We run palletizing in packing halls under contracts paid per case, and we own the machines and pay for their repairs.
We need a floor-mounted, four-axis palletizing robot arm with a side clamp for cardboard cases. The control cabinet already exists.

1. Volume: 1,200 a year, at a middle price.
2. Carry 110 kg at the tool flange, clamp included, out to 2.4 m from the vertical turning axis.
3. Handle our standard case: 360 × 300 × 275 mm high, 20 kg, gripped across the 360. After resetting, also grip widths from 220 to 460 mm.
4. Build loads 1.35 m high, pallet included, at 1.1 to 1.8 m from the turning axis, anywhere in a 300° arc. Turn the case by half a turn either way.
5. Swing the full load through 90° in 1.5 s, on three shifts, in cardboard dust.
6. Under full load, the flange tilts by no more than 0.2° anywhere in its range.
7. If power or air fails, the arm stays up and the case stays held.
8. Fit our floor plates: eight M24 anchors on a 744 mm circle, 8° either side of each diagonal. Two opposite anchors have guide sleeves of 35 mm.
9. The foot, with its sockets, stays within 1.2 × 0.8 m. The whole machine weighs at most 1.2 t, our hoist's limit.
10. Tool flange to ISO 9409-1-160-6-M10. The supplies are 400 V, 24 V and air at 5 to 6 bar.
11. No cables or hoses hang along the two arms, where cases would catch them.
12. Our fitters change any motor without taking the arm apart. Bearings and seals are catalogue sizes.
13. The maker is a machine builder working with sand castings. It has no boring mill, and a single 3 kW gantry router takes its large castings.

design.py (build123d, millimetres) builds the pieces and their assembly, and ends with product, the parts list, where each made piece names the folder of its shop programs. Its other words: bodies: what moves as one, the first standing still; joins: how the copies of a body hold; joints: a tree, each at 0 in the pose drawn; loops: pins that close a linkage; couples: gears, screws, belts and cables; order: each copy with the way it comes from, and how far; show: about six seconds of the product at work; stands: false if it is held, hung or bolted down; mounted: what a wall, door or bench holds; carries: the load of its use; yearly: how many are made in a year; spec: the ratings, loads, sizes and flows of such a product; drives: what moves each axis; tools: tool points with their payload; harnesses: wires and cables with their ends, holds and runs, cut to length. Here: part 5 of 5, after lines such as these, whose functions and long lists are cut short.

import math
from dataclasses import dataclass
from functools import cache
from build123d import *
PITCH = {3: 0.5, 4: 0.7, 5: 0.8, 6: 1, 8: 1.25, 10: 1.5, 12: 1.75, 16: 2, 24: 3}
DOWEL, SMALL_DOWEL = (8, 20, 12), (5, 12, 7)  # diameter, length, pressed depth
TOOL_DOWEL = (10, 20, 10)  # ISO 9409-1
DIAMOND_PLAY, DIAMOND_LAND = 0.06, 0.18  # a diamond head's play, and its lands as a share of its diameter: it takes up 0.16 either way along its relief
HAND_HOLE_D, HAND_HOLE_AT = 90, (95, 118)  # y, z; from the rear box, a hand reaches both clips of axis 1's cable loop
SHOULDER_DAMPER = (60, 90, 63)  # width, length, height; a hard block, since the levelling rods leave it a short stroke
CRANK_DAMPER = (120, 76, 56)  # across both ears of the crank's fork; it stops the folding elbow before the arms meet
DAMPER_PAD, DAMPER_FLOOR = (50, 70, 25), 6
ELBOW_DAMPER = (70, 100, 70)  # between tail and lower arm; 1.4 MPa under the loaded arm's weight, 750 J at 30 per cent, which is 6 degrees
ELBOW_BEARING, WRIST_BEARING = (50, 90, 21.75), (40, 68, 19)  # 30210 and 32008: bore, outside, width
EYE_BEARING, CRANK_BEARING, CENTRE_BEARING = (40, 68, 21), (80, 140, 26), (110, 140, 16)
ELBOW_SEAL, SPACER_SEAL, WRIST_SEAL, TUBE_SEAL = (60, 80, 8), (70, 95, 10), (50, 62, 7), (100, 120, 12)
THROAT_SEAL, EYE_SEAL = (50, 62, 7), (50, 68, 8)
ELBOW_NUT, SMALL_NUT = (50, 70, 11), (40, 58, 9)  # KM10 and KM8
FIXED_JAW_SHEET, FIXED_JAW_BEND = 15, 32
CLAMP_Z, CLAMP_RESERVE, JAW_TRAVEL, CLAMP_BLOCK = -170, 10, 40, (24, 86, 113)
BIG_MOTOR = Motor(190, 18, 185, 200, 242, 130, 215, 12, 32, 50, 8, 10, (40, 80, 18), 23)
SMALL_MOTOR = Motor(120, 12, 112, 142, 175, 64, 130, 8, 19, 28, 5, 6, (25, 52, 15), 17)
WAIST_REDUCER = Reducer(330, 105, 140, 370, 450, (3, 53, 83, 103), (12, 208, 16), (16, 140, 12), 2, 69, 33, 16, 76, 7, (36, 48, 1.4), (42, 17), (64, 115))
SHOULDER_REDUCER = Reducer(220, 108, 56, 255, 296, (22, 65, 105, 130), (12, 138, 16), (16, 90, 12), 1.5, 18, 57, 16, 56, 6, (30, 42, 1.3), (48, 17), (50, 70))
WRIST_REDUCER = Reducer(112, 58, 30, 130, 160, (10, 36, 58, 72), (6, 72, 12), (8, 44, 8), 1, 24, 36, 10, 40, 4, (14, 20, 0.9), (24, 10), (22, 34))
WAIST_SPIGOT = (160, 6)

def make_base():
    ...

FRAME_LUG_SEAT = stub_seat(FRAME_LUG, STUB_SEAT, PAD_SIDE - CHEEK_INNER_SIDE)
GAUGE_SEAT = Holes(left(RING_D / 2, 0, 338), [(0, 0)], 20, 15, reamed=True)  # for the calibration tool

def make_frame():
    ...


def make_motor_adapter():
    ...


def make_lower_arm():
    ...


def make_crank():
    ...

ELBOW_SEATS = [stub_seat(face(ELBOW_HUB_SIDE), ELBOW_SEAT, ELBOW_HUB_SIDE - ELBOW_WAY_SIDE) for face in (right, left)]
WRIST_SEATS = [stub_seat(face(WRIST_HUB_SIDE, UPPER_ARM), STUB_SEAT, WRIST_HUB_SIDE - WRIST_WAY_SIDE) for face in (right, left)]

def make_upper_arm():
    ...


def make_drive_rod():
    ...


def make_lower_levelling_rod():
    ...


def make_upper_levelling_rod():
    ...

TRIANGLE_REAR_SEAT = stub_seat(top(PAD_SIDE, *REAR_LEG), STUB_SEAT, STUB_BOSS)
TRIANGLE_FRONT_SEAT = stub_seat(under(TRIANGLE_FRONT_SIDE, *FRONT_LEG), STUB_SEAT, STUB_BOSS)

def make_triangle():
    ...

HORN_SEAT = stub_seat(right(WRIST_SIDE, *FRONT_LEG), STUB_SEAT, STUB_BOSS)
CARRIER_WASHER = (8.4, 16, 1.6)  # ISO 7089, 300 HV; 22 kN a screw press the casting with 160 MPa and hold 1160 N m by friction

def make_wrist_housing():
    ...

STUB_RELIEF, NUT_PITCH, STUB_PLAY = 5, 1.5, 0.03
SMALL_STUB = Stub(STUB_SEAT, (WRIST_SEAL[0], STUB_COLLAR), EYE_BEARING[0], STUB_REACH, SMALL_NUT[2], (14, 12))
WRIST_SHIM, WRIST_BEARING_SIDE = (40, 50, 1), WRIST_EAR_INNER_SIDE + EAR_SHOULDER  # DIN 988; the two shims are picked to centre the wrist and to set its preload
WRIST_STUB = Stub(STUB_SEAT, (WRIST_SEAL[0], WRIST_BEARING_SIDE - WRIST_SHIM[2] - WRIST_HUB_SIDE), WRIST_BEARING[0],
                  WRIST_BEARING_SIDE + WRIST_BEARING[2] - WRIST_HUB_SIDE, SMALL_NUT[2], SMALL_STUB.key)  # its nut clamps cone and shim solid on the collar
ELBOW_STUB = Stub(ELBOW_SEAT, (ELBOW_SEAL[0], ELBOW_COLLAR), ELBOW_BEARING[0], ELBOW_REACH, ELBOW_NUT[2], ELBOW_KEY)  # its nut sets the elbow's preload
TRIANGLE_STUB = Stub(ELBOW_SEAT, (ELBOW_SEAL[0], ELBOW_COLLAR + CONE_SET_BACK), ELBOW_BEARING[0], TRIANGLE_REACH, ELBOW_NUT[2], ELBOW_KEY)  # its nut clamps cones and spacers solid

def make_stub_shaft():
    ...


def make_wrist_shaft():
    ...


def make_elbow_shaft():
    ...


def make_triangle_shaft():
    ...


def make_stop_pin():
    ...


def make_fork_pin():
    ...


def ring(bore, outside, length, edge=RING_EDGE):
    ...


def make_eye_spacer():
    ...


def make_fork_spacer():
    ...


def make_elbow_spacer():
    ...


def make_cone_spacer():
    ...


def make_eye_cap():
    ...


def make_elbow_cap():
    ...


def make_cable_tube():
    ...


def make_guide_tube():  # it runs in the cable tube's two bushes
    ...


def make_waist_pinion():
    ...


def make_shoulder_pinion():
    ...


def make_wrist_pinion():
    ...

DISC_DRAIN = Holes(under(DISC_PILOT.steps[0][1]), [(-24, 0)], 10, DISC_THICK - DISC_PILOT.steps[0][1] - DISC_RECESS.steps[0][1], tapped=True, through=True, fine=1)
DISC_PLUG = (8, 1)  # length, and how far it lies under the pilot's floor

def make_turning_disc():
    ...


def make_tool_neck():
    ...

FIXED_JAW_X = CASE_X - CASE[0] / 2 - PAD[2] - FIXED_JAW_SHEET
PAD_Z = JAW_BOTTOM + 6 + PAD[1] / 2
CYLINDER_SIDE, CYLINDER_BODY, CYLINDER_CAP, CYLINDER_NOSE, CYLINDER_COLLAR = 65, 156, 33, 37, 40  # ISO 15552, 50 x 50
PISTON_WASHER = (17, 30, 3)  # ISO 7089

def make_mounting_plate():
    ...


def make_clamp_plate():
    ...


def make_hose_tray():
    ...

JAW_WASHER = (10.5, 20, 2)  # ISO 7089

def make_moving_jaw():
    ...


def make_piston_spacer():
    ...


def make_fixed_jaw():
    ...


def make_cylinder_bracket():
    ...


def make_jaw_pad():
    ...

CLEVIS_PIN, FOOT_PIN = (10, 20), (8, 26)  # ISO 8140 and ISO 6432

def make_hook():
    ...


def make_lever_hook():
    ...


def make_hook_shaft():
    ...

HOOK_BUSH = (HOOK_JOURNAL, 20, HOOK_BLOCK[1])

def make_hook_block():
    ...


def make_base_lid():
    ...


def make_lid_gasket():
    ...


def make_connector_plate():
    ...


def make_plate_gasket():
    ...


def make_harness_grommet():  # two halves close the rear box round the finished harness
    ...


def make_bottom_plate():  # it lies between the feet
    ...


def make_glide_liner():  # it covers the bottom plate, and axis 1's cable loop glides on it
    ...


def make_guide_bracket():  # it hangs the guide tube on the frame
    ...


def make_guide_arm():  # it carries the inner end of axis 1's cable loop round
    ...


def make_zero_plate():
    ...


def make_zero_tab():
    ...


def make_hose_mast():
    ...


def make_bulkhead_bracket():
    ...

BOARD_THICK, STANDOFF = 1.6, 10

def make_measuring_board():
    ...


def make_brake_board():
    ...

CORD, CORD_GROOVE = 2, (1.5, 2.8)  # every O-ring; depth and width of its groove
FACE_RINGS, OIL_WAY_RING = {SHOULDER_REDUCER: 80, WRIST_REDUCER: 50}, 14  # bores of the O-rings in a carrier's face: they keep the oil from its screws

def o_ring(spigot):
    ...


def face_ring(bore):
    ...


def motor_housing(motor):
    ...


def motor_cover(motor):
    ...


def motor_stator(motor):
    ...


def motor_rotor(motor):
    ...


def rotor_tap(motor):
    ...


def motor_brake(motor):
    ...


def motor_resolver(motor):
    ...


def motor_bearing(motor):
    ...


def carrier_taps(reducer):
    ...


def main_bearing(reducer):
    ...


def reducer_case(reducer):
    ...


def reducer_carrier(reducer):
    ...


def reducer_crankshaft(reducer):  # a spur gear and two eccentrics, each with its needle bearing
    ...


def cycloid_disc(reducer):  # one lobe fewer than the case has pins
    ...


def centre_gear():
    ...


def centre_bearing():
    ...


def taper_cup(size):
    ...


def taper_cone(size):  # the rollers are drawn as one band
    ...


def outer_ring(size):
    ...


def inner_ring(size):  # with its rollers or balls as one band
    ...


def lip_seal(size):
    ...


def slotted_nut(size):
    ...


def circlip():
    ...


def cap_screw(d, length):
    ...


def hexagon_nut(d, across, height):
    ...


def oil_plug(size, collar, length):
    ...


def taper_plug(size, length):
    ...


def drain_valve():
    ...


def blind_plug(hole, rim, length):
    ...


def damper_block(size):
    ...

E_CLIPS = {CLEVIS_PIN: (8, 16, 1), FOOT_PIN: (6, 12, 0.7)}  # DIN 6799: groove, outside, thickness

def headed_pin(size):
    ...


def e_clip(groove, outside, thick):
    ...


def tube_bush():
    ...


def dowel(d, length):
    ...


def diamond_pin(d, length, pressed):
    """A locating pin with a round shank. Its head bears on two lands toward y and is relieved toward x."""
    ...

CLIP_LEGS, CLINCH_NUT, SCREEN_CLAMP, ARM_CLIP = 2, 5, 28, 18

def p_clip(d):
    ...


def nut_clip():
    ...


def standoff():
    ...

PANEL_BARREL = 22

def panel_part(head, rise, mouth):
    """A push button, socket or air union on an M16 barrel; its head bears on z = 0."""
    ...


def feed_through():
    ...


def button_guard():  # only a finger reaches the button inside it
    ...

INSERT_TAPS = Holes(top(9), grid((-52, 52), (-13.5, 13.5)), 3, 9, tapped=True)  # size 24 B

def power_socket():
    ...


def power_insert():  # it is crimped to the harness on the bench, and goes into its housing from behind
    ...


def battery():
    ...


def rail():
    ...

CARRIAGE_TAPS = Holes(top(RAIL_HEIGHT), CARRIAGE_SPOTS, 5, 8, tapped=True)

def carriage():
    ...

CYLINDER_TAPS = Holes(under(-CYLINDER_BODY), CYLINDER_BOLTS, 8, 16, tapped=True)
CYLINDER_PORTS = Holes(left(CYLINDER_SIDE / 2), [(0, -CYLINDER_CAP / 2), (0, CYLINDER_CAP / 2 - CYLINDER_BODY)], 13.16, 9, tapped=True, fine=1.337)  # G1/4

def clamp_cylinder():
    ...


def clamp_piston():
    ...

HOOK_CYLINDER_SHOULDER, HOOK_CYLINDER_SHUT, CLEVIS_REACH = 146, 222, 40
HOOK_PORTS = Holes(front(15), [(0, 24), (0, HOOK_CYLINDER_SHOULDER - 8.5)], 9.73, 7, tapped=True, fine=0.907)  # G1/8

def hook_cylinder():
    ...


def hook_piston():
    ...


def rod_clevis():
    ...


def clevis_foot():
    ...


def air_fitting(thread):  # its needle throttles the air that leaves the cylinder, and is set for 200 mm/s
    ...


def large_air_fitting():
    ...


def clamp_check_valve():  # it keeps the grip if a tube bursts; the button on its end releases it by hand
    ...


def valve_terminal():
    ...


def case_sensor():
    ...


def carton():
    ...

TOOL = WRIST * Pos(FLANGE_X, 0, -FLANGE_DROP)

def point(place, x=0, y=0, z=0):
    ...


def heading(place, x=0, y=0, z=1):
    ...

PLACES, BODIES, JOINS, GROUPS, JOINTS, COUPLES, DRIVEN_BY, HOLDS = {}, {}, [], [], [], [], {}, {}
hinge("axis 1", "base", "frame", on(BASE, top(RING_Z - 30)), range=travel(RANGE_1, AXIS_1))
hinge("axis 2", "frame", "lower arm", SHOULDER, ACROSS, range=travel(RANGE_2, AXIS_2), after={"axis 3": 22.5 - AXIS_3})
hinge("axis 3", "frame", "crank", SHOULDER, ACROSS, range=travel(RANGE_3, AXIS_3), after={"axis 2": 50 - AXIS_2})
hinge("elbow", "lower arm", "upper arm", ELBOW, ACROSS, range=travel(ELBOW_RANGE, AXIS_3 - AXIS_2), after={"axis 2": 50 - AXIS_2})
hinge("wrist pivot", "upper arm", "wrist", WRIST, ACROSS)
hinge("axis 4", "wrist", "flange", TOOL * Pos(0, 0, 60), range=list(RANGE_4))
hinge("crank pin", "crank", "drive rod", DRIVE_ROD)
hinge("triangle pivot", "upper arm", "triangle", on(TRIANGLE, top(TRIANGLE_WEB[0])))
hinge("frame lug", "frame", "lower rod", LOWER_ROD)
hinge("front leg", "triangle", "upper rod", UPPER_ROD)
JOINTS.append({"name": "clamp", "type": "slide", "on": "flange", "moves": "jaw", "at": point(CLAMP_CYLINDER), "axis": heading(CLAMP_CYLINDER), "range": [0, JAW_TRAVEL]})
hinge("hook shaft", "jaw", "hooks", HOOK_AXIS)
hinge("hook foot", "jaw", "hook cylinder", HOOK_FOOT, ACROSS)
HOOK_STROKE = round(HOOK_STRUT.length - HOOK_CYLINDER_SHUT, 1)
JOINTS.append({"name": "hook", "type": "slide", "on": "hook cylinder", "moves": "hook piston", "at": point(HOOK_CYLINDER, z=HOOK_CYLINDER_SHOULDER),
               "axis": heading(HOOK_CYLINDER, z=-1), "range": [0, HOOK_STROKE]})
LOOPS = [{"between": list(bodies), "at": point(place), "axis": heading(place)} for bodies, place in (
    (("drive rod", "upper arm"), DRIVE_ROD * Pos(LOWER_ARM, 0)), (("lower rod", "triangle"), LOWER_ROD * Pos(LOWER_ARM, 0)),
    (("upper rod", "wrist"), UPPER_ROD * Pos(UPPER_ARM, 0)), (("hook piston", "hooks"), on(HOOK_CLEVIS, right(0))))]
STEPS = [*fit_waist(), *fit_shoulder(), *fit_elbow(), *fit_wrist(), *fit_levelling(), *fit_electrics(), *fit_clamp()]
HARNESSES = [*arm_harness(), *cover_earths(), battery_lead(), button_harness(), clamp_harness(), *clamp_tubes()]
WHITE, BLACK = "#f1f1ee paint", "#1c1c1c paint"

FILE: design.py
def made(material, finish, *names):
    return {name: {"folder": name.lower().replace(" ", "_"), "material": material, "finish": finish} for name in names}


def bought(name, material, finish, grams, *threads, **more):
    return {"bought": name, "material": material, "finish": finish, "grams": grams, **({"threads": list(threads)} if threads else {}), **more}


def thread(male, d, pitch, start, end):
    return {"male": male, "d": d, "pitch": pitch, "from": [0, 0, start], "to": [0, 0, end]}


def motor_pieces(size, name, motor, grams):
    looks = {"housing": ("aluminium", WHITE), "cover": ("aluminium", WHITE), "stator": ("electrical steel and copper", "copper"), "rotor": ("steel", "ground steel"),
             "brake": ("steel", "blackened steel"), "resolver": ("steel", "zinc steel"), "bearing": ("bearing steel 100Cr6", "ground steel")}
    pieces = {f"{size} motor {part}": bought(name, *look, weight) for (part, look), weight in zip(looks.items(), grams)}
    pieces[f"{size} motor rotor"]["threads"] = rotor_tap(motor).threads()
    return {**pieces, f"{size} motor seal": cord(motor.pilot)}


def cord_ring(bore):
    return {"bought": f"ORING {bore:g}x{CORD}", "material": "rubber NBR"}


def cord(spigot):
    return cord_ring(spigot - 2 * CORD_GROOVE[0])


def reducer_pieces(kind, name, reducer, seal, grams):
    case, carrier, ring_grams, crankshaft, disc = grams
    return {f"{kind} reducer case": bought(name, "steel", WHITE, case), f"{kind} reducer carrier": bought(name, "steel", "blackened steel", carrier, *carrier_taps(reducer).threads()),
            f"{kind} main bearing": bought(name, "bearing steel 100Cr6", "ground steel", ring_grams), f"{kind} crankshaft": bought(name, "hardened steel", "ground steel", crankshaft),
            f"{kind} cycloid disc": bought(name, "hardened steel", "ground steel", disc), f"{kind} case seal": cord(reducer.body), f"{kind} carrier seal": seal}


def bearing_pieces(kind, name, outer, inner):
    return {f"{kind} outer ring": bought(name, "bearing steel 100Cr6", "ground steel", outer), f"{kind} inner ring": bought(name, "bearing steel 100Cr6", "ground steel", inner)}


def diamond_piece(size, grams):
    d, length, pressed = size
    return bought(f"diamond locating pin, hardened, press-fit shank {d} p6 x {pressed}, head {d - DIAMOND_PLAY:g} x {length - pressed}", "hardened steel", "ground steel", grams)


def seal_piece(size, grams):
    return bought("rotary shaft seal {} x {} x {}, type A, nbr".format(*size), "rubber NBR", "black rubber", grams)


WAIST_UNIT = "sealed hollow two-stage cycloidal reducer, size 320, 37.3 to 1, 3136 N m, with centre gear"
CLAMP_UNIT, HOOK_UNIT = "ISO 15552 double-acting air cylinder 50 x 50, 1178 N at 6 bar", "ISO 6432 double-acting air cylinder 25 x 70 with rear eye, 295 N at 6 bar"
GUIDE_UNIT = "profile rail 20, 280 long, with two carriages, 17.8 kN each"
PANEL_THREAD = thread(True, 16, 1, 0, -PANEL_BARREL)
PIECES = {
    **made("ductile iron", WHITE, "Base", "Frame", "Motor adapter", "Lower arm", "Crank", "Upper arm", "Drive rod", "Triangle", "Lower levelling rod"),
    **made("aluminium A356", WHITE, "Upper levelling rod", "Wrist housing"),
    **made("alloy steel 42CrMo4", "blackened steel", "Stub shaft", "Wrist shaft", "Elbow shaft", "Triangle shaft"),
    **made("alloy steel 42CrMo4", WHITE, "Stop pin", "Fork pin"),
    **made("steel C45", "blackened steel", "Eye spacer", "Fork spacer", "Elbow spacer", "Cone spacer", "Cable tube", "Turning disc"),
    **made("case-hardening steel 16MnCr5", "ground steel", "Waist pinion", "Shoulder pinion", "Wrist pinion"),
    **made("aluminium 6061-T6", WHITE, "Eye cap", "Elbow cap"),
    **made("aluminium 6061-T6", "black anodised aluminium", "Tool neck", "Mounting plate", "Clamp plate", "Cylinder bracket"),
    **made("aluminium 6061-T6", "anodised aluminium", "Hook block", "Guide tube"),
    **made("aluminium 5052-H32", "anodised aluminium", "Hose tray"),
    **made("aluminium 5052-H32", "#4a423c paint", "Moving jaw"),
    **made("structural steel S355", "#4a423c paint", "Fixed jaw"),
    **made("mild steel S235", "zinc steel", "Hook", "Lever hook", "Hook shaft", "Bulkhead bracket", "Guide bracket", "Guide arm"),
    **made("structural steel S355", BLACK, "Hose mast"),
    **made("steel DC01", "#3a3c3e paint", "Base lid", "Connector plate"),
    **made("steel DC01", WHITE, "Zero plate"),
    **made("galvanised steel DX51D", "zinc steel", "Bottom plate"),
    **made("PP", "white plastic", "Glide liner"),
    **made("rubber NBR", "black rubber", "Jaw pad"),
    **made("foam", "black rubber", "Lid gasket", "Plate gasket", "Harness grommet"),  # closed-cell NBR sponge
    **made("FR4", "green plastic", "Measuring board", "Brake board"),
    **made("steel DC01", WHITE, "Zero tab"),
    **made("steel C45", "blackened steel", "Piston spacer"),
    **motor_pieces("Large", "AC servo motor 400 V 5 kW, 4000 rpm, 22 N m at standstill, 55 N m peak, with robot flange (spigot 130, 4 holes on 215), 24 V brake of 45 N m, shaft seal, resolver and thermistor",
                   BIG_MOTOR, (4200, 900, 9000, 5200, 2400, 300, 350)),
    **motor_pieces("Small", "AC servo motor 400 V 1.5 kW, 4500 rpm, 4.8 N m, 14 N m peak, with robot flange (spigot 64, 4 holes on 130), 24 V brake of 7 N m, shaft seal, resolver and thermistor",
                   SMALL_MOTOR, (1300, 300, 2100, 1200, 500, 120, 130)),
    **reducer_pieces("Waist", WAIST_UNIT, WAIST_REDUCER, cord(WAIST_SPIGOT[0]), (28000, 35000, 2300, 1300, 6500)),
    "Centre gear": bought(WAIST_UNIT, "hardened steel", "ground steel", 11000),
    "Centre gear lower bearing": bought(WAIST_UNIT, "bearing steel 100Cr6", "ground steel", 500),
    "Centre gear upper bearing": bought("ball bearing 61822, 110 x 140 x 16", "bearing steel 100Cr6", "ground steel", 500),
    **reducer_pieces("Shoulder", "sealed two-stage cycloidal reducer, size 380, 177 to 1, 3724 N m", SHOULDER_REDUCER, cord_ring(FACE_RINGS[SHOULDER_REDUCER]), (15000, 18000, 1300, 1400, 3000)),
    **reducer_pieces("Wrist", "sealed two-stage cycloidal reducer, size 42, 60 to 1, 412 N m", WRIST_REDUCER, cord_ring(FACE_RINGS[WRIST_REDUCER]), (2400, 2300, 170, 160, 470)),
    **bearing_pieces("Elbow bearing", "single-row taper roller bearing 30210, bore 50, outside 90, 21.75 wide", 178, 362),
    **bearing_pieces("Wrist bearing", "single-row taper roller bearing 32008, bore 40, outside 68, 19 wide", 89, 181),
    **bearing_pieces("Eye bearing", "sealed double-row angular-contact ball bearing 3008-2RS C3, 40 x 68 x 21", 110, 160),  # the wider play allows for the tight seat
    **bearing_pieces("Rod bearing", "full-complement cylindrical roller bearing NCF 3008 C4, 40 x 68 x 21", 120, 190),
    **bearing_pieces("Crank bearing", "sealed ball bearing 6216-2RS C3, 80 x 140 x 26", 600, 850),
    "Elbow seal": seal_piece(ELBOW_SEAL, 39), "Spacer seal": seal_piece(SPACER_SEAL, 65), "Wrist seal": seal_piece(WRIST_SEAL, 17), "Tube seal": seal_piece(TUBE_SEAL, 85),
    "Eye seal": seal_piece(EYE_SEAL, 28), "Throat seal": seal_piece(THROAT_SEAL, 17), "Tube foot seal": cord(TUBE_SEAL[0]), "Oil way seal": cord_ring(OIL_WAY_RING),
    "Elbow lock nut": bought("slotted nut KM10, M50x1.5", "steel", "blackened steel", 140, thread(False, ELBOW_NUT[0], NUT_PITCH, 0, ELBOW_NUT[2])),  # set with thread-locking compound
    "Small lock nut": bought("slotted nut KM8, M40x1.5", "steel", "blackened steel", 85, thread(False, SMALL_NUT[0], NUT_PITCH, 0, SMALL_NUT[2])),  # likewise
    "Circlip": bought("bore circlip DIN 472 68 x 2.5, groove 71 x 2.65", "spring steel", "blackened steel", 17, flexible=True),
    "Wrist shim": bought("shim ring 40 x 50 x 1, steel, DIN 988", "steel strip, cold rolled", "steel", 5.5),
    "Oil plug": bought("screw plug DIN908 M12x1.5, steel, hexagon socket 6, with sealing ring", "mild steel S235", WHITE, 13, thread(True, 12, 1.5, 0, -12)),

    "Disc plug": bought("headless taper screw plug DIN906 M10x1, steel, hexagon socket 5, coated with thread sealant", "mild steel S235", "zinc steel", 4,
                        thread(True, DISC_DRAIN.d, DISC_DRAIN.pitch, 0, -DISC_PLUG[0])),
    "Drain valve": bought("oil drain valve M12x1.5, 15 across flats, with sealing ring and cap", "mild steel S235", "blackened steel", 40, thread(True, 12, 1.5, 0, -12)),
    "Gauge plug": bought("push-in blanking plug for a bore of 20, polyethylene", "HDPE", "black plastic", 2),
    "Hand-hole plug": bought("push-in blanking plug for a bore of 90, rubber", "rubber NBR", "black rubber", 40),
    "Drain plug": bought("magnetic screw plug M20x1.5, steel, hexagon socket 10, with sealing ring", "mild steel S235", "blackened steel", 37, thread(True, 20, 1.5, 0, -12)),
    **{name: bought("polyurethane stop block {} x {} x {}, {} Shore A, on a moulded-in steel plate with two holes".format(*size, shore), "rubber", finish, grams) for name, size, shore, finish, grams in (
        ("Shoulder damper", SHOULDER_DAMPER, 95, "black rubber", 520), ("Elbow damper", ELBOW_DAMPER, 90, "white plastic", 720),
        ("Crank damper", CRANK_DAMPER, 90, "white plastic", 800), ("Damper pad", DAMPER_PAD, 90, "black rubber", 180))},
    "Tube bush": bought("conduit end bush with rounded mouth, for a bore of 88, polyamide", "PA6", "black plastic", 32),
    "Screen clamp": bought(f"EMC screen clamp, bare P-clip {SCREEN_CLAMP} mm, tinned copper, M6", "copper", "tin", 18),
    "Button guard": bought("full protective shroud for a 16 mm panel button, 26 x 7", "stainless steel 304", "stainless steel", 8),
    "Clevis pin": bought("headed pin 10 x 24 with groove for a retaining clip", "steel", "zinc steel", 17),
    "Foot pin": bought("headed pin 8 x 30 with groove for a retaining clip", "steel", "zinc steel", 13),
    **{f"Cable clip {d}": bought(f"P-clip {d} mm, rubber-lined steel, M6", "zinc steel", "black rubber", 4 + d // 2) for d in (4, 10, 18, 24, 34)},
    "Nut clip": bought(f"P-clip {ARM_CLIP} mm, rubber-lined steel, with clinch nut M6", "zinc steel", "black rubber", 15, thread(False, 6, 1, CLIP_LEGS, CLIP_LEGS + CLINCH_NUT)),
    "Standoff": bought("hexagon standoff M3 x 10, male-female, brass", "brass", "nickel", 2, thread(True, 3, PITCH[3], 0, -6), thread(False, 3, PITCH[3], STANDOFF, STANDOFF - 7)),
    "Battery": bought("lithium primary battery pack 7.2 V 1.6 Ah with fuse and lead", "plastic", "blue plastic", 40),
    "Power socket": bought("heavy-duty bulkhead housing, size 24 B, for an insert that is fitted from behind", "aluminium", "grey paint", 170),
    "Power insert": bought("modular crimp insert, size 24 B: four modules of 3 poles, 690 V 40 A, to 10 mm2; one of 6 poles, 16 A; leading earth", "plastic", "grey plastic", 210, *INSERT_TAPS.threads()),
    "Signal socket": bought("M12 panel feed-through, plugged from both sides, 12 pins, M16 barrel, 30 V 1.5 A", "brass", "nickel", 25, PANEL_THREAD),
    "Tool socket": bought("M12 panel feed-through, plugged from both sides, 8 pins, M16 barrel, 30 V 2 A", "brass", "nickel", 25, PANEL_THREAD),
    "Air union": bought("push-in bulkhead union, 8 mm tube, M16 barrel, 10 bar", "brass", "nickel", 30, PANEL_THREAD),
    "Brake button": bought("sealed push button 16 mm, momentary, 24 V 3 A", "stainless steel 304", "stainless steel", 16, PANEL_THREAD),
    "Panel nut": bought("thin panel nut M16x1, 19 across flats", "brass", "nickel", 3, thread(False, 16, 1, 0, 2.5)),
    "Guide rail": bought(GUIDE_UNIT, "bearing steel", "ground steel", 620),
    "Guide carriage": bought(GUIDE_UNIT, "bearing steel", "ground steel", 300, *CARRIAGE_TAPS.threads()),
    "Clamp cylinder": bought(CLAMP_UNIT, "aluminium", "anodised aluminium", 1000, *CYLINDER_TAPS.threads(), *CYLINDER_PORTS.threads()),
    "Clamp piston": bought(CLAMP_UNIT, "chromed steel C45", "chrome", 480, thread(True, 16, 1.5, CYLINDER_NOSE, CYLINDER_NOSE + 32)),
    "Hook cylinder": bought(HOOK_UNIT, "stainless steel 304 and aluminium", "aluminium", 189, *HOOK_PORTS.threads()),
    "Hook piston": bought(HOOK_UNIT, "stainless steel", "chrome", 106, thread(True, 10, 1.25, -8 - CLEVIS_REACH, 14 - CLEVIS_REACH)),
    "Rod clevis": bought("rod clevis ISO 8140, M10x1.25", "steel", "zinc steel", 90, thread(False, 10, 1.25, -CLEVIS_REACH, -20)),
    "Clevis foot": bought("clevis foot for ISO 6432 cylinder 25", "steel", "zinc steel", 85),
    "Hook bush": bought("sintered bronze bush 16 x 20 x 20", "sintered bronze", "bronze", 15),
    "Large air fitting": bought("one-way flow control valve, meter-out, with lockable needle, G1/4 to 6 mm push-in, with a second 6 mm outlet, 10 bar", "brass", "nickel", 38,
                                thread(True, CYLINDER_PORTS.d, CYLINDER_PORTS.pitch, 0, -6)),
    "Clamp check valve": bought("piloted check valve with hand release and one-way flow control, meter-out, G1/4 to 6 mm push-in, 6 mm pilot inlet, 10 bar", "brass", "nickel", 70,
                                thread(True, CYLINDER_PORTS.d, CYLINDER_PORTS.pitch, 0, -6)),
    "Small air fitting": bought("one-way flow control valve, meter-out, with lockable needle, G1/8 to 6 mm push-in, 10 bar", "brass", "nickel", 22, thread(True, HOOK_PORTS.d, HOOK_PORTS.pitch, 0, -6)),
    "Valve terminal": bought("valve terminal, two bistable double-solenoid 5/2 valves 24 V DC 1 W, pilot check valves with hand release for the hooks, "
                             "pressure regulator 1 to 6 bar with gauge, lockable dump valve, one sensor input", "aluminium", "black plastic", 680),
    "Case sensor": bought("diffuse photoelectric sensor M12x1, 24 V, narrow beam, range adjustable to 400 mm, with nut and lead", "brass", "nickel", 35, thread(True, 12, 1, 0, -40)),
    "Case": bought("filled cardboard case 360 x 300 x 275", "card", "#e9e0ea paint", 20000, prop=True),
    "Piston nut": {"bought": "ISO4035 M16x1.5"},  # the cylinder's own rod nut, set with thread-locking compound
    "Piston washer": {"bought": "ISO7089 M16"}, "Socket nut": {"bought": "ISO10511 M4"}, "Earth nut": {"bought": "ISO7040 M6"},
    "Clevis nut": {"bought": "ISO4035 M10x1.25"}, "Earth screw": {"bought": "ISO4762 M6x10"}, "Earth stud": {"bought": "ISO4762 M6x16"},
    "Jaw washer": {"bought": "ISO7089 M10"}, "Carrier washer": {"bought": "ISO7089 M8"},
    "Dowel": {"bought": "ISO2338 8x20"}, "Diamond dowel": diamond_piece(DOWEL, 6.6), "Small dowel": diamond_piece(SMALL_DOWEL, 1.5), "Tool dowel": diamond_piece(TOOL_DOWEL, 10),
    "Clevis pin clip": {"bought": "DIN6799 8"}, "Foot pin clip": {"bought": "DIN6799 6"},
    "Adapter screw": {"bought": "ISO4762 M10x30", "finish": WHITE}, "Motor screw": {"bought": "ISO4762 M12x35", "finish": WHITE},  # class 12.9, painted with the arm
    **{name: {"bought": f"ISO4762 {name.split()[1]}"} for name in PLACES if name.startswith("Screw ")},  # class 12.9 in the drives, and set with thread-locking compound there and on the clamp
}
for name, stub in (("Stub shaft", SMALL_STUB), ("Wrist shaft", WRIST_STUB), ("Elbow shaft", ELBOW_STUB), ("Triangle shaft", TRIANGLE_STUB)):
    PIECES[name]["threads"] = [thread(True, *stub.seat[3:], stub.reliefs()[0][1], stub.tip)]
for name, seats in (("Frame", [FRAME_LUG_SEAT]), ("Upper arm", ELBOW_SEATS + WRIST_SEATS), ("Triangle", [TRIANGLE_FRONT_SEAT, TRIANGLE_REAR_SEAT]), ("Wrist housing", [HORN_SEAT])):
    PIECES[name]["threads"] = [planned for _, tap in seats for planned in tap.threads()]

if __name__ == "__main__":
    assembly = Compound(children=[
        PLACES["Base"][0] * make_base(),  # Base-1
        PLACES["Frame"][0] * make_frame(),  # Frame-1
        *[place * make_motor_adapter() for place in PLACES["Motor adapter"]],  # Motor adapter
        PLACES["Lower arm"][0] * make_lower_arm(),  # Lower arm-1
        PLACES["Crank"][0] * make_crank(),  # Crank-1
        PLACES["Upper arm"][0] * make_upper_arm(),  # Upper arm-1
        PLACES["Drive rod"][0] * make_drive_rod(),  # Drive rod-1
        PLACES["Triangle"][0] * make_triangle(),  # Triangle-1
        PLACES["Lower levelling rod"][0] * make_lower_levelling_rod(),  # Lower levelling rod-1
        PLACES["Upper levelling rod"][0] * make_upper_levelling_rod(),  # Upper levelling rod-1
        PLACES["Wrist housing"][0] * make_wrist_housing(),  # Wrist housing-1
        *[place * make_stub_shaft() for place in PLACES["Stub shaft"]],  # Stub shaft
        *[place * make_wrist_shaft() for place in PLACES["Wrist shaft"]],  # Wrist shaft
        PLACES["Elbow shaft"][0] * make_elbow_shaft(),  # Elbow shaft-1
        PLACES["Triangle shaft"][0] * make_triangle_shaft(),  # Triangle shaft-1
        PLACES["Stop pin"][0] * make_stop_pin(),  # Stop pin-1
        *[place * make_fork_pin() for place in PLACES["Fork pin"]],  # Fork pin
        *[place * make_eye_spacer() for place in PLACES["Eye spacer"]],  # Eye spacer
        *[place * make_fork_spacer() for place in PLACES["Fork spacer"]],  # Fork spacer
        PLACES["Elbow spacer"][0] * make_elbow_spacer(),  # Elbow spacer-1
        PLACES["Cone spacer"][0] * make_cone_spacer(),  # Cone spacer-1
        PLACES["Cable tube"][0] * make_cable_tube(),  # Cable tube-1
        PLACES["Guide tube"][0] * make_guide_tube(),  # Guide tube-1
        PLACES["Guide bracket"][0] * make_guide_bracket(),  # Guide bracket-1
        PLACES["Guide arm"][0] * make_guide_arm(),  # Guide arm-1
        PLACES["Turning disc"][0] * make_turning_disc(),  # Turning disc-1
        PLACES["Waist pinion"][0] * make_waist_pinion(),  # Waist pinion-1
        *[place * make_shoulder_pinion() for place in PLACES["Shoulder pinion"]],  # Shoulder pinion
        PLACES["Wrist pinion"][0] * make_wrist_pinion(),  # Wrist pinion-1
        *[place * make_eye_cap() for place in PLACES["Eye cap"]],  # Eye cap
        *[place * make_elbow_cap() for place in PLACES["Elbow cap"]],  # Elbow cap
        PLACES["Tool neck"][0] * make_tool_neck(),  # Tool neck-1
        PLACES["Mounting plate"][0] * make_mounting_plate(),  # Mounting plate-1
        PLACES["Clamp plate"][0] * make_clamp_plate(),  # Clamp plate-1
        PLACES["Cylinder bracket"][0] * make_cylinder_bracket(),  # Cylinder bracket-1
        *[place * make_hook_block() for place in PLACES["Hook block"]],  # Hook block
        PLACES["Hose tray"][0] * make_hose_tray(),  # Hose tray-1
        PLACES["Moving jaw"][0] * make_moving_jaw(),  # Moving jaw-1
        PLACES["Piston spacer"][0] * make_piston_spacer(),  # Piston spacer-1
        PLACES["Fixed jaw"][0] * make_fixed_jaw(),  # Fixed jaw-1
        *[place * make_hook() for place in PLACES["Hook"]],  # Hook
        PLACES["Lever hook"][0] * make_lever_hook(),  # Lever hook-1
        PLACES["Hook shaft"][0] * make_hook_shaft(),  # Hook shaft-1
        PLACES["Bulkhead bracket"][0] * make_bulkhead_bracket(),  # Bulkhead bracket-1
        PLACES["Hose mast"][0] * make_hose_mast(),  # Hose mast-1
        PLACES["Base lid"][0] * make_base_lid(),  # Base lid-1
        PLACES["Connector plate"][0] * make_connector_plate(),  # Connector plate-1
        PLACES["Bottom plate"][0] * make_bottom_plate(),  # Bottom plate-1
        PLACES["Glide liner"][0] * make_glide_liner(),  # Glide liner-1
        PLACES["Zero plate"][0] * make_zero_plate(),  # Zero plate-1
        PLACES["Zero tab"][0] * make_zero_tab(),  # Zero tab-1
        *[place * make_jaw_pad() for place in PLACES["Jaw pad"]],  # Jaw pad
        PLACES["Lid gasket"][0] * make_lid_gasket(),  # Lid gasket-1
        PLACES["Plate gasket"][0] * make_plate_gasket(),  # Plate gasket-1
        *[place * make_harness_grommet() for place in PLACES["Harness grommet"]],  # Harness grommet
        PLACES["Measuring board"][0] * make_measuring_board(),  # Measuring board-1
        PLACES["Brake board"][0] * make_brake_board(),  # Brake board-1
        *[place * motor_housing(BIG_MOTOR) for place in PLACES["Large motor housing"]],  # Large motor housing
        *[place * motor_cover(BIG_MOTOR) for place in PLACES["Large motor cover"]],  # Large motor cover
        *[place * motor_stator(BIG_MOTOR) for place in PLACES["Large motor stator"]],  # Large motor stator
        *[place * motor_rotor(BIG_MOTOR) for place in PLACES["Large motor rotor"]],  # Large motor rotor
        *[place * motor_brake(BIG_MOTOR) for place in PLACES["Large motor brake"]],  # Large motor brake
        *[place * motor_resolver(BIG_MOTOR) for place in PLACES["Large motor resolver"]],  # Large motor resolver
        *[place * motor_bearing(BIG_MOTOR) for place in PLACES["Large motor bearing"]],  # Large motor bearing
        *[place * o_ring(BIG_MOTOR.pilot) for place in PLACES["Large motor seal"]],  # Large motor seal
        PLACES["Small motor housing"][0] * motor_housing(SMALL_MOTOR),  # Small motor housing-1
        PLACES["Small motor cover"][0] * motor_cover(SMALL_MOTOR),  # Small motor cover-1
        PLACES["Small motor stator"][0] * motor_stator(SMALL_MOTOR),  # Small motor stator-1
        PLACES["Small motor rotor"][0] * motor_rotor(SMALL_MOTOR),  # Small motor rotor-1
        PLACES["Small motor brake"][0] * motor_brake(SMALL_MOTOR),  # Small motor brake-1
        PLACES["Small motor resolver"][0] * motor_resolver(SMALL_MOTOR),  # Small motor resolver-1
        *[place * motor_bearing(SMALL_MOTOR) for place in PLACES["Small motor bearing"]],  # Small motor bearing
        PLACES["Small motor seal"][0] * o_ring(SMALL_MOTOR.pilot),  # Small motor seal-1
        PLACES["Waist reducer case"][0] * reducer_case(WAIST_REDUCER),  # Waist reducer case-1
        PLACES["Waist reducer carrier"][0] * reducer_carrier(WAIST_REDUCER),  # Waist reducer carrier-1
        *[place * main_bearing(WAIST_REDUCER) for place in PLACES["Waist main bearing"]],  # Waist main bearing
        *[place * reducer_crankshaft(WAIST_REDUCER) for place in PLACES["Waist crankshaft"]],  # Waist crankshaft
        *[place * cycloid_disc(WAIST_REDUCER) for place in PLACES["Waist cycloid disc"]],  # Waist cycloid disc
        PLACES["Waist case seal"][0] * o_ring(WAIST_REDUCER.body),  # Waist case seal-1
        PLACES["Waist carrier seal"][0] * o_ring(WAIST_SPIGOT[0]),  # Waist carrier seal-1
        PLACES["Centre gear"][0] * centre_gear(),  # Centre gear-1
        PLACES["Centre gear lower bearing"][0] * centre_bearing(),  # Centre gear lower bearing-1
        PLACES["Centre gear upper bearing"][0] * centre_bearing(),  # Centre gear upper bearing-1
        *[place * reducer_case(SHOULDER_REDUCER) for place in PLACES["Shoulder reducer case"]],  # Shoulder reducer case
        *[place * reducer_carrier(SHOULDER_REDUCER) for place in PLACES["Shoulder reducer carrier"]],  # Shoulder reducer carrier
        *[place * main_bearing(SHOULDER_REDUCER) for place in PLACES["Shoulder main bearing"]],  # Shoulder main bearing
        *[place * reducer_crankshaft(SHOULDER_REDUCER) for place in PLACES["Shoulder crankshaft"]],  # Shoulder crankshaft
        *[place * cycloid_disc(SHOULDER_REDUCER) for place in PLACES["Shoulder cycloid disc"]],  # Shoulder cycloid disc
        *[place * o_ring(SHOULDER_REDUCER.body) for place in PLACES["Shoulder case seal"]],  # Shoulder case seal
        *[place * face_ring(FACE_RINGS[SHOULDER_REDUCER]) for place in PLACES["Shoulder carrier seal"]],  # Shoulder carrier seal
        PLACES["Wrist reducer case"][0] * reducer_case(WRIST_REDUCER),  # Wrist reducer case-1
        PLACES["Wrist reducer carrier"][0] * reducer_carrier(WRIST_REDUCER),  # Wrist reducer carrier-1
        *[place * main_bearing(WRIST_REDUCER) for place in PLACES["Wrist main bearing"]],  # Wrist main bearing
        *[place * reducer_crankshaft(WRIST_REDUCER) for place in PLACES["Wrist crankshaft"]],  # Wrist crankshaft
        *[place * cycloid_disc(WRIST_REDUCER) for place in PLACES["Wrist cycloid disc"]],  # Wrist cycloid disc
        PLACES["Wrist case seal"][0] * o_ring(WRIST_REDUCER.body),  # Wrist case seal-1
        PLACES["Wrist carrier seal"][0] * face_ring(FACE_RINGS[WRIST_REDUCER]),  # Wrist carrier seal-1
        *[place * taper_cup(ELBOW_BEARING) for place in PLACES["Elbow bearing outer ring"]],  # Elbow bearing outer ring
        *[place * taper_cone(ELBOW_BEARING) for place in PLACES["Elbow bearing inner ring"]],  # Elbow bearing inner ring
        *[place * taper_cup(WRIST_BEARING) for place in PLACES["Wrist bearing outer ring"]],  # Wrist bearing outer ring
        *[place * taper_cone(WRIST_BEARING) for place in PLACES["Wrist bearing inner ring"]],  # Wrist bearing inner ring
        *[place * outer_ring(EYE_BEARING) for place in PLACES["Eye bearing outer ring"]],  # Eye bearing outer ring
        *[place * inner_ring(EYE_BEARING) for place in PLACES["Eye bearing inner ring"]],  # Eye bearing inner ring
        *[place * outer_ring(EYE_BEARING) for place in PLACES["Rod bearing outer ring"]],  # Rod bearing outer ring
        *[place * inner_ring(EYE_BEARING) for place in PLACES["Rod bearing inner ring"]],  # Rod bearing inner ring
        PLACES["Crank bearing outer ring"][0] * outer_ring(CRANK_BEARING),  # Crank bearing outer ring-1
        PLACES["Crank bearing inner ring"][0] * inner_ring(CRANK_BEARING),  # Crank bearing inner ring-1
        *[place * lip_seal(ELBOW_SEAL) for place in PLACES["Elbow seal"]],  # Elbow seal
        *[place * lip_seal(SPACER_SEAL) for place in PLACES["Spacer seal"]],  # Spacer seal
        *[place * lip_seal(WRIST_SEAL) for place in PLACES["Wrist seal"]],  # Wrist seal
        PLACES["Tube seal"][0] * lip_seal(TUBE_SEAL),  # Tube seal-1
        *[place * lip_seal(EYE_SEAL) for place in PLACES["Eye seal"]],  # Eye seal
        *[place * lip_seal(THROAT_SEAL) for place in PLACES["Throat seal"]],  # Throat seal
        PLACES["Tube foot seal"][0] * o_ring(TUBE_SEAL[0]),  # Tube foot seal-1
        *[place * face_ring(OIL_WAY_RING) for place in PLACES["Oil way seal"]],  # Oil way seal
        *[place * slotted_nut(ELBOW_NUT) for place in PLACES["Elbow lock nut"]],  # Elbow lock nut
        *[place * slotted_nut(SMALL_NUT) for place in PLACES["Small lock nut"]],  # Small lock nut
        *[place * circlip() for place in PLACES["Circlip"]],  # Circlip
        *[place * ring(*WRIST_SHIM, 0.1) for place in PLACES["Wrist shim"]],  # Wrist shim
        *[place * oil_plug(12, 17, 12) for place in PLACES["Oil plug"]],  # Oil plug
        PLACES["Drain plug"][0] * oil_plug(20, 25, 12),  # Drain plug-1
        PLACES["Disc plug"][0] * taper_plug(DISC_DRAIN.d, DISC_PLUG[0]),  # Disc plug-1
        *[place * drain_valve() for place in PLACES["Drain valve"]],  # Drain valve
        PLACES["Gauge plug"][0] * blind_plug(GAUGE_SEAT.d, 25, 10),  # Gauge plug-1
        PLACES["Hand-hole plug"][0] * blind_plug(HAND_HOLE_D, 100, 16),  # Hand-hole plug-1
        PLACES["Elbow damper"][0] * damper_block(ELBOW_DAMPER),  # Elbow damper-1
        *[place * damper_block(SHOULDER_DAMPER) for place in PLACES["Shoulder damper"]],  # Shoulder damper
        PLACES["Crank damper"][0] * damper_block(CRANK_DAMPER),  # Crank damper-1
        *[place * damper_block(DAMPER_PAD) for place in PLACES["Damper pad"]],  # Damper pad
        *[place * tube_bush() for place in PLACES["Tube bush"]],  # Tube bush
        PLACES["Screen clamp"][0] * p_clip(SCREEN_CLAMP),  # Screen clamp-1
        *[place * button_guard() for place in PLACES["Button guard"]],  # Button guard
        PLACES["Cable clip 4"][0] * p_clip(4),  # Cable clip 4-1
        PLACES["Cable clip 10"][0] * p_clip(10),  # Cable clip 10-1
        *[place * p_clip(18) for place in PLACES["Cable clip 18"]],  # Cable clip 18
        *[place * p_clip(24) for place in PLACES["Cable clip 24"]],  # Cable clip 24
        *[place * p_clip(34) for place in PLACES["Cable clip 34"]],  # Cable clip 34
        PLACES["Nut clip"][0] * nut_clip(),  # Nut clip-1
        *[place * standoff() for place in PLACES["Standoff"]],  # Standoff
        PLACES["Battery"][0] * battery(),  # Battery-1
        PLACES["Power socket"][0] * power_socket(),  # Power socket-1
        PLACES["Power insert"][0] * power_insert(),  # Power insert-1
        PLACES["Signal socket"][0] * feed_through(),  # Signal socket-1
        *[place * feed_through() for place in PLACES["Tool socket"]],  # Tool socket
        *[place * panel_part(20, 12, (0, 6, -PANEL_BARREL)) for place in PLACES["Air union"]],  # Air union
        *[place * panel_part(18, 2, (12, 13, 1)) for place in PLACES["Brake button"]],  # Brake button
        *[place * hexagon_nut(16, 19, 2.5) for place in PLACES["Panel nut"]],  # Panel nut
        *[place * rail() for place in PLACES["Guide rail"]],  # Guide rail
        *[place * carriage() for place in PLACES["Guide carriage"]],  # Guide carriage
        PLACES["Clamp cylinder"][0] * clamp_cylinder(),  # Clamp cylinder-1
        PLACES["Clamp piston"][0] * clamp_piston(),  # Clamp piston-1
        PLACES["Hook cylinder"][0] * hook_cylinder(),  # Hook cylinder-1
        PLACES["Hook piston"][0] * hook_piston(),  # Hook piston-1
        PLACES["Rod clevis"][0] * rod_clevis(),  # Rod clevis-1
        PLACES["Clevis foot"][0] * clevis_foot(),  # Clevis foot-1
        *[place * ring(*HOOK_BUSH) for place in PLACES["Hook bush"]],  # Hook bush
        PLACES["Large air fitting"][0] * large_air_fitting(),  # Large air fitting-1
        PLACES["Clamp check valve"][0] * clamp_check_valve(),  # Clamp check valve-1
        *[place * air_fitting(HOOK_PORTS.d) for place in PLACES["Small air fitting"]],  # Small air fitting
        PLACES["Valve terminal"][0] * valve_terminal(),  # Valve terminal-1
        PLACES["Case sensor"][0] * case_sensor(),  # Case sensor-1
        PLACES["Case"][0] * carton(),  # Case-1
        PLACES["Piston nut"][0] * hexagon_nut(16, 24, 8),  # Piston nut-1
        PLACES["Piston washer"][0] * ring(*PISTON_WASHER, 0.2),  # Piston washer-1
        *[place * hexagon_nut(4, 7, 5) for place in PLACES["Socket nut"]],  # Socket nut
        *[place * hexagon_nut(6, 10, 7) for place in PLACES["Earth nut"]],  # Earth nut
        PLACES["Clevis nut"][0] * hexagon_nut(10, 16, 5),  # Clevis nut-1
        *[place * cap_screw(6, 10) for place in PLACES["Earth screw"]],  # Earth screw
        *[place * cap_screw(6, 16) for place in PLACES["Earth stud"]],  # Earth stud
        *[place * cap_screw(10, 30) for place in PLACES["Adapter screw"]],  # Adapter screw
        *[place * cap_screw(12, 35) for place in PLACES["Motor screw"]],  # Motor screw
        *[place * ring(*JAW_WASHER, 0.2) for place in PLACES["Jaw washer"]],  # Jaw washer
        *[place * ring(*CARRIER_WASHER, 0.1) for place in PLACES["Carrier washer"]],  # Carrier washer
        PLACES["Tool dowel"][0] * diamond_pin(*TOOL_DOWEL),  # Tool dowel-1
        PLACES["Dowel"][0] * dowel(*DOWEL[:2]),  # Dowel-1
        *[place * diamond_pin(*DOWEL) for place in PLACES["Diamond dowel"]],  # Diamond dowel
        *[place * diamond_pin(*SMALL_DOWEL) for place in PLACES["Small dowel"]],  # Small dowel
        PLACES["Clevis pin"][0] * headed_pin(CLEVIS_PIN),  # Clevis pin-1
        PLACES["Clevis pin clip"][0] * e_clip(*E_CLIPS[CLEVIS_PIN]),  # Clevis pin clip-1
        PLACES["Foot pin"][0] * headed_pin(FOOT_PIN),  # Foot pin-1
        PLACES["Foot pin clip"][0] * e_clip(*E_CLIPS[FOOT_PIN]),  # Foot pin clip-1
        *[place * cap_screw(5, 16) for place in PLACES["Screw M5x16"]],  # Screw M5x16
        *[place * cap_screw(12, 50) for place in PLACES["Screw M12x50"]],  # Screw M12x50
        *[place * cap_screw(16, 60) for place in PLACES["Screw M16x60"]],  # Screw M16x60
        *[place * cap_screw(6, 12) for place in PLACES["Screw M6x12"]],  # Screw M6x12
        *[place * cap_screw(8, 25) for place in PLACES["Screw M8x25"]],  # Screw M8x25
        *[place * cap_screw(12, 35) for place in PLACES["Screw M12x35"]],  # Screw M12x35
        *[place * cap_screw(12, 60) for place in PLACES["Screw M12x60"]],  # Screw M12x60
        *[place * cap_screw(10, 30) for place in PLACES["Screw M10x30"]],  # Screw M10x30
        *[place * cap_screw(16, 50) for place in PLACES["Screw M16x50"]],  # Screw M16x50
        *[place * cap_screw(8, 140) for place in PLACES["Screw M8x140"]],  # Screw M8x140
        *[place * cap_screw(6, 16) for place in PLACES["Screw M6x16"]],  # Screw M6x16
        *[place * cap_screw(6, 35) for place in PLACES["Screw M6x35"]],  # Screw M6x35
        *[place * cap_screw(8, 30) for place in PLACES["Screw M8x30"]],  # Screw M8x30
        PLACES["Screw M5x80"][0] * cap_screw(5, 80),  # Screw M5x80-1
        *[place * cap_screw(3, 6) for place in PLACES["Screw M3x6"]],  # Screw M3x6
        *[place * cap_screw(3, 10) for place in PLACES["Screw M3x10"]],  # Screw M3x10
        *[place * cap_screw(4, 16) for place in PLACES["Screw M4x16"]],  # Screw M4x16
        *[place * cap_screw(6, 10) for place in PLACES["Screw M6x10"]],  # Screw M6x10
        *[place * cap_screw(8, 45) for place in PLACES["Screw M8x45"]],  # Screw M8x45
        *[place * cap_screw(5, 35) for place in PLACES["Screw M5x35"]],  # Screw M5x35
        *[place * cap_screw(5, 20) for place in PLACES["Screw M5x20"]],  # Screw M5x20
        *[place * cap_screw(8, 35) for place in PLACES["Screw M8x35"]],  # Screw M8x35
        *[place * cap_screw(8, 20) for place in PLACES["Screw M8x20"]],  # Screw M8x20
    ])

product = {
    "name": "Four-axis palletizing robot, 110 kg, 2.4 m, with case clamp",
    "yearly": 1200,
    "pieces": PIECES,
    "bodies": BODIES,
    "joins": JOINS,
    "joints": JOINTS,
    "loops": LOOPS,
    "couples": COUPLES,
    "drives": [  # within the elbow's range, weight and payload ask at most 2.7 kN m of axis 2 and 1.9 kN m of axis 3; the cylinders are rated at 5 and 6 bar
        {"joint": "axis 1", "by": DRIVEN_BY[1], "rated": 2600, "peak": 6500, "speed": 145, "brake": True},
        {"joint": "axis 2", "by": DRIVEN_BY[2], "rated": 3350, "peak": 8400, "speed": 110, "brake": True},
        {"joint": "axis 3", "by": DRIVEN_BY[3], "rated": 3350, "peak": 8400, "speed": 120, "brake": True},
        {"joint": "axis 4", "by": DRIVEN_BY[4], "rated": 230, "peak": 650, "speed": 400, "brake": True},
        {"joint": "clamp", "by": ["Clamp cylinder-1", "Clamp piston-1"], "rated": 820, "peak": 990, "speed": 200},
        {"joint": "hook", "by": ["Hook cylinder-1", "Hook piston-1"], "rated": 205, "peak": 247, "speed": 200},
    ],
    "tools": [{"on": "Turning disc-1", "at": point(TOOL), "payload_kg": 110}],
    "harnesses": HARNESSES,
    "order": GROUPS + STEPS,
    "show": [
        {"move": {"axis 1": -100, "axis 2": 25, "axis 3": 25, "axis 4": 90}, "seconds": 1.5},
        {"move": {"hook": HOOK_STROKE}, "seconds": 0.4},
        {"move": {"axis 2": 65, "axis 3": 42}, "seconds": 1},
        {"move": {"clamp": JAW_TRAVEL}, "seconds": 0.4},
        {"move": {"clamp": 0}, "seconds": 0.4},
        {"move": {"axis 2": 25, "axis 3": 25}, "seconds": 1},
        {"move": {"hook": 0}, "seconds": 0.4},
        {"move": {"axis 1": 0, "axis 2": 0, "axis 3": 0, "axis 4": 0}, "seconds": 1.5},
    ],
    "carries": [{"on": ["Turning disc-1"], "newtons": 1080}],
    "stands": False,
    "mounted": ["Base-1"],  # by eight M24 anchor bolts, which belong to the foundation; the cell's fence guards the moving links
    "spec": {"grams": 965000,  # the arm's 925 kg, and 40 kg of clamp and hose mast; without the case
             "loads": [{"on": "Fixed jaw-1", "newtons": 990, "way": heading(TOOL, -1, 0, 0), "at": point(TOOL, FIXED_JAW_X + FIXED_JAW_SHEET, 0, PAD_Z)}]},
}
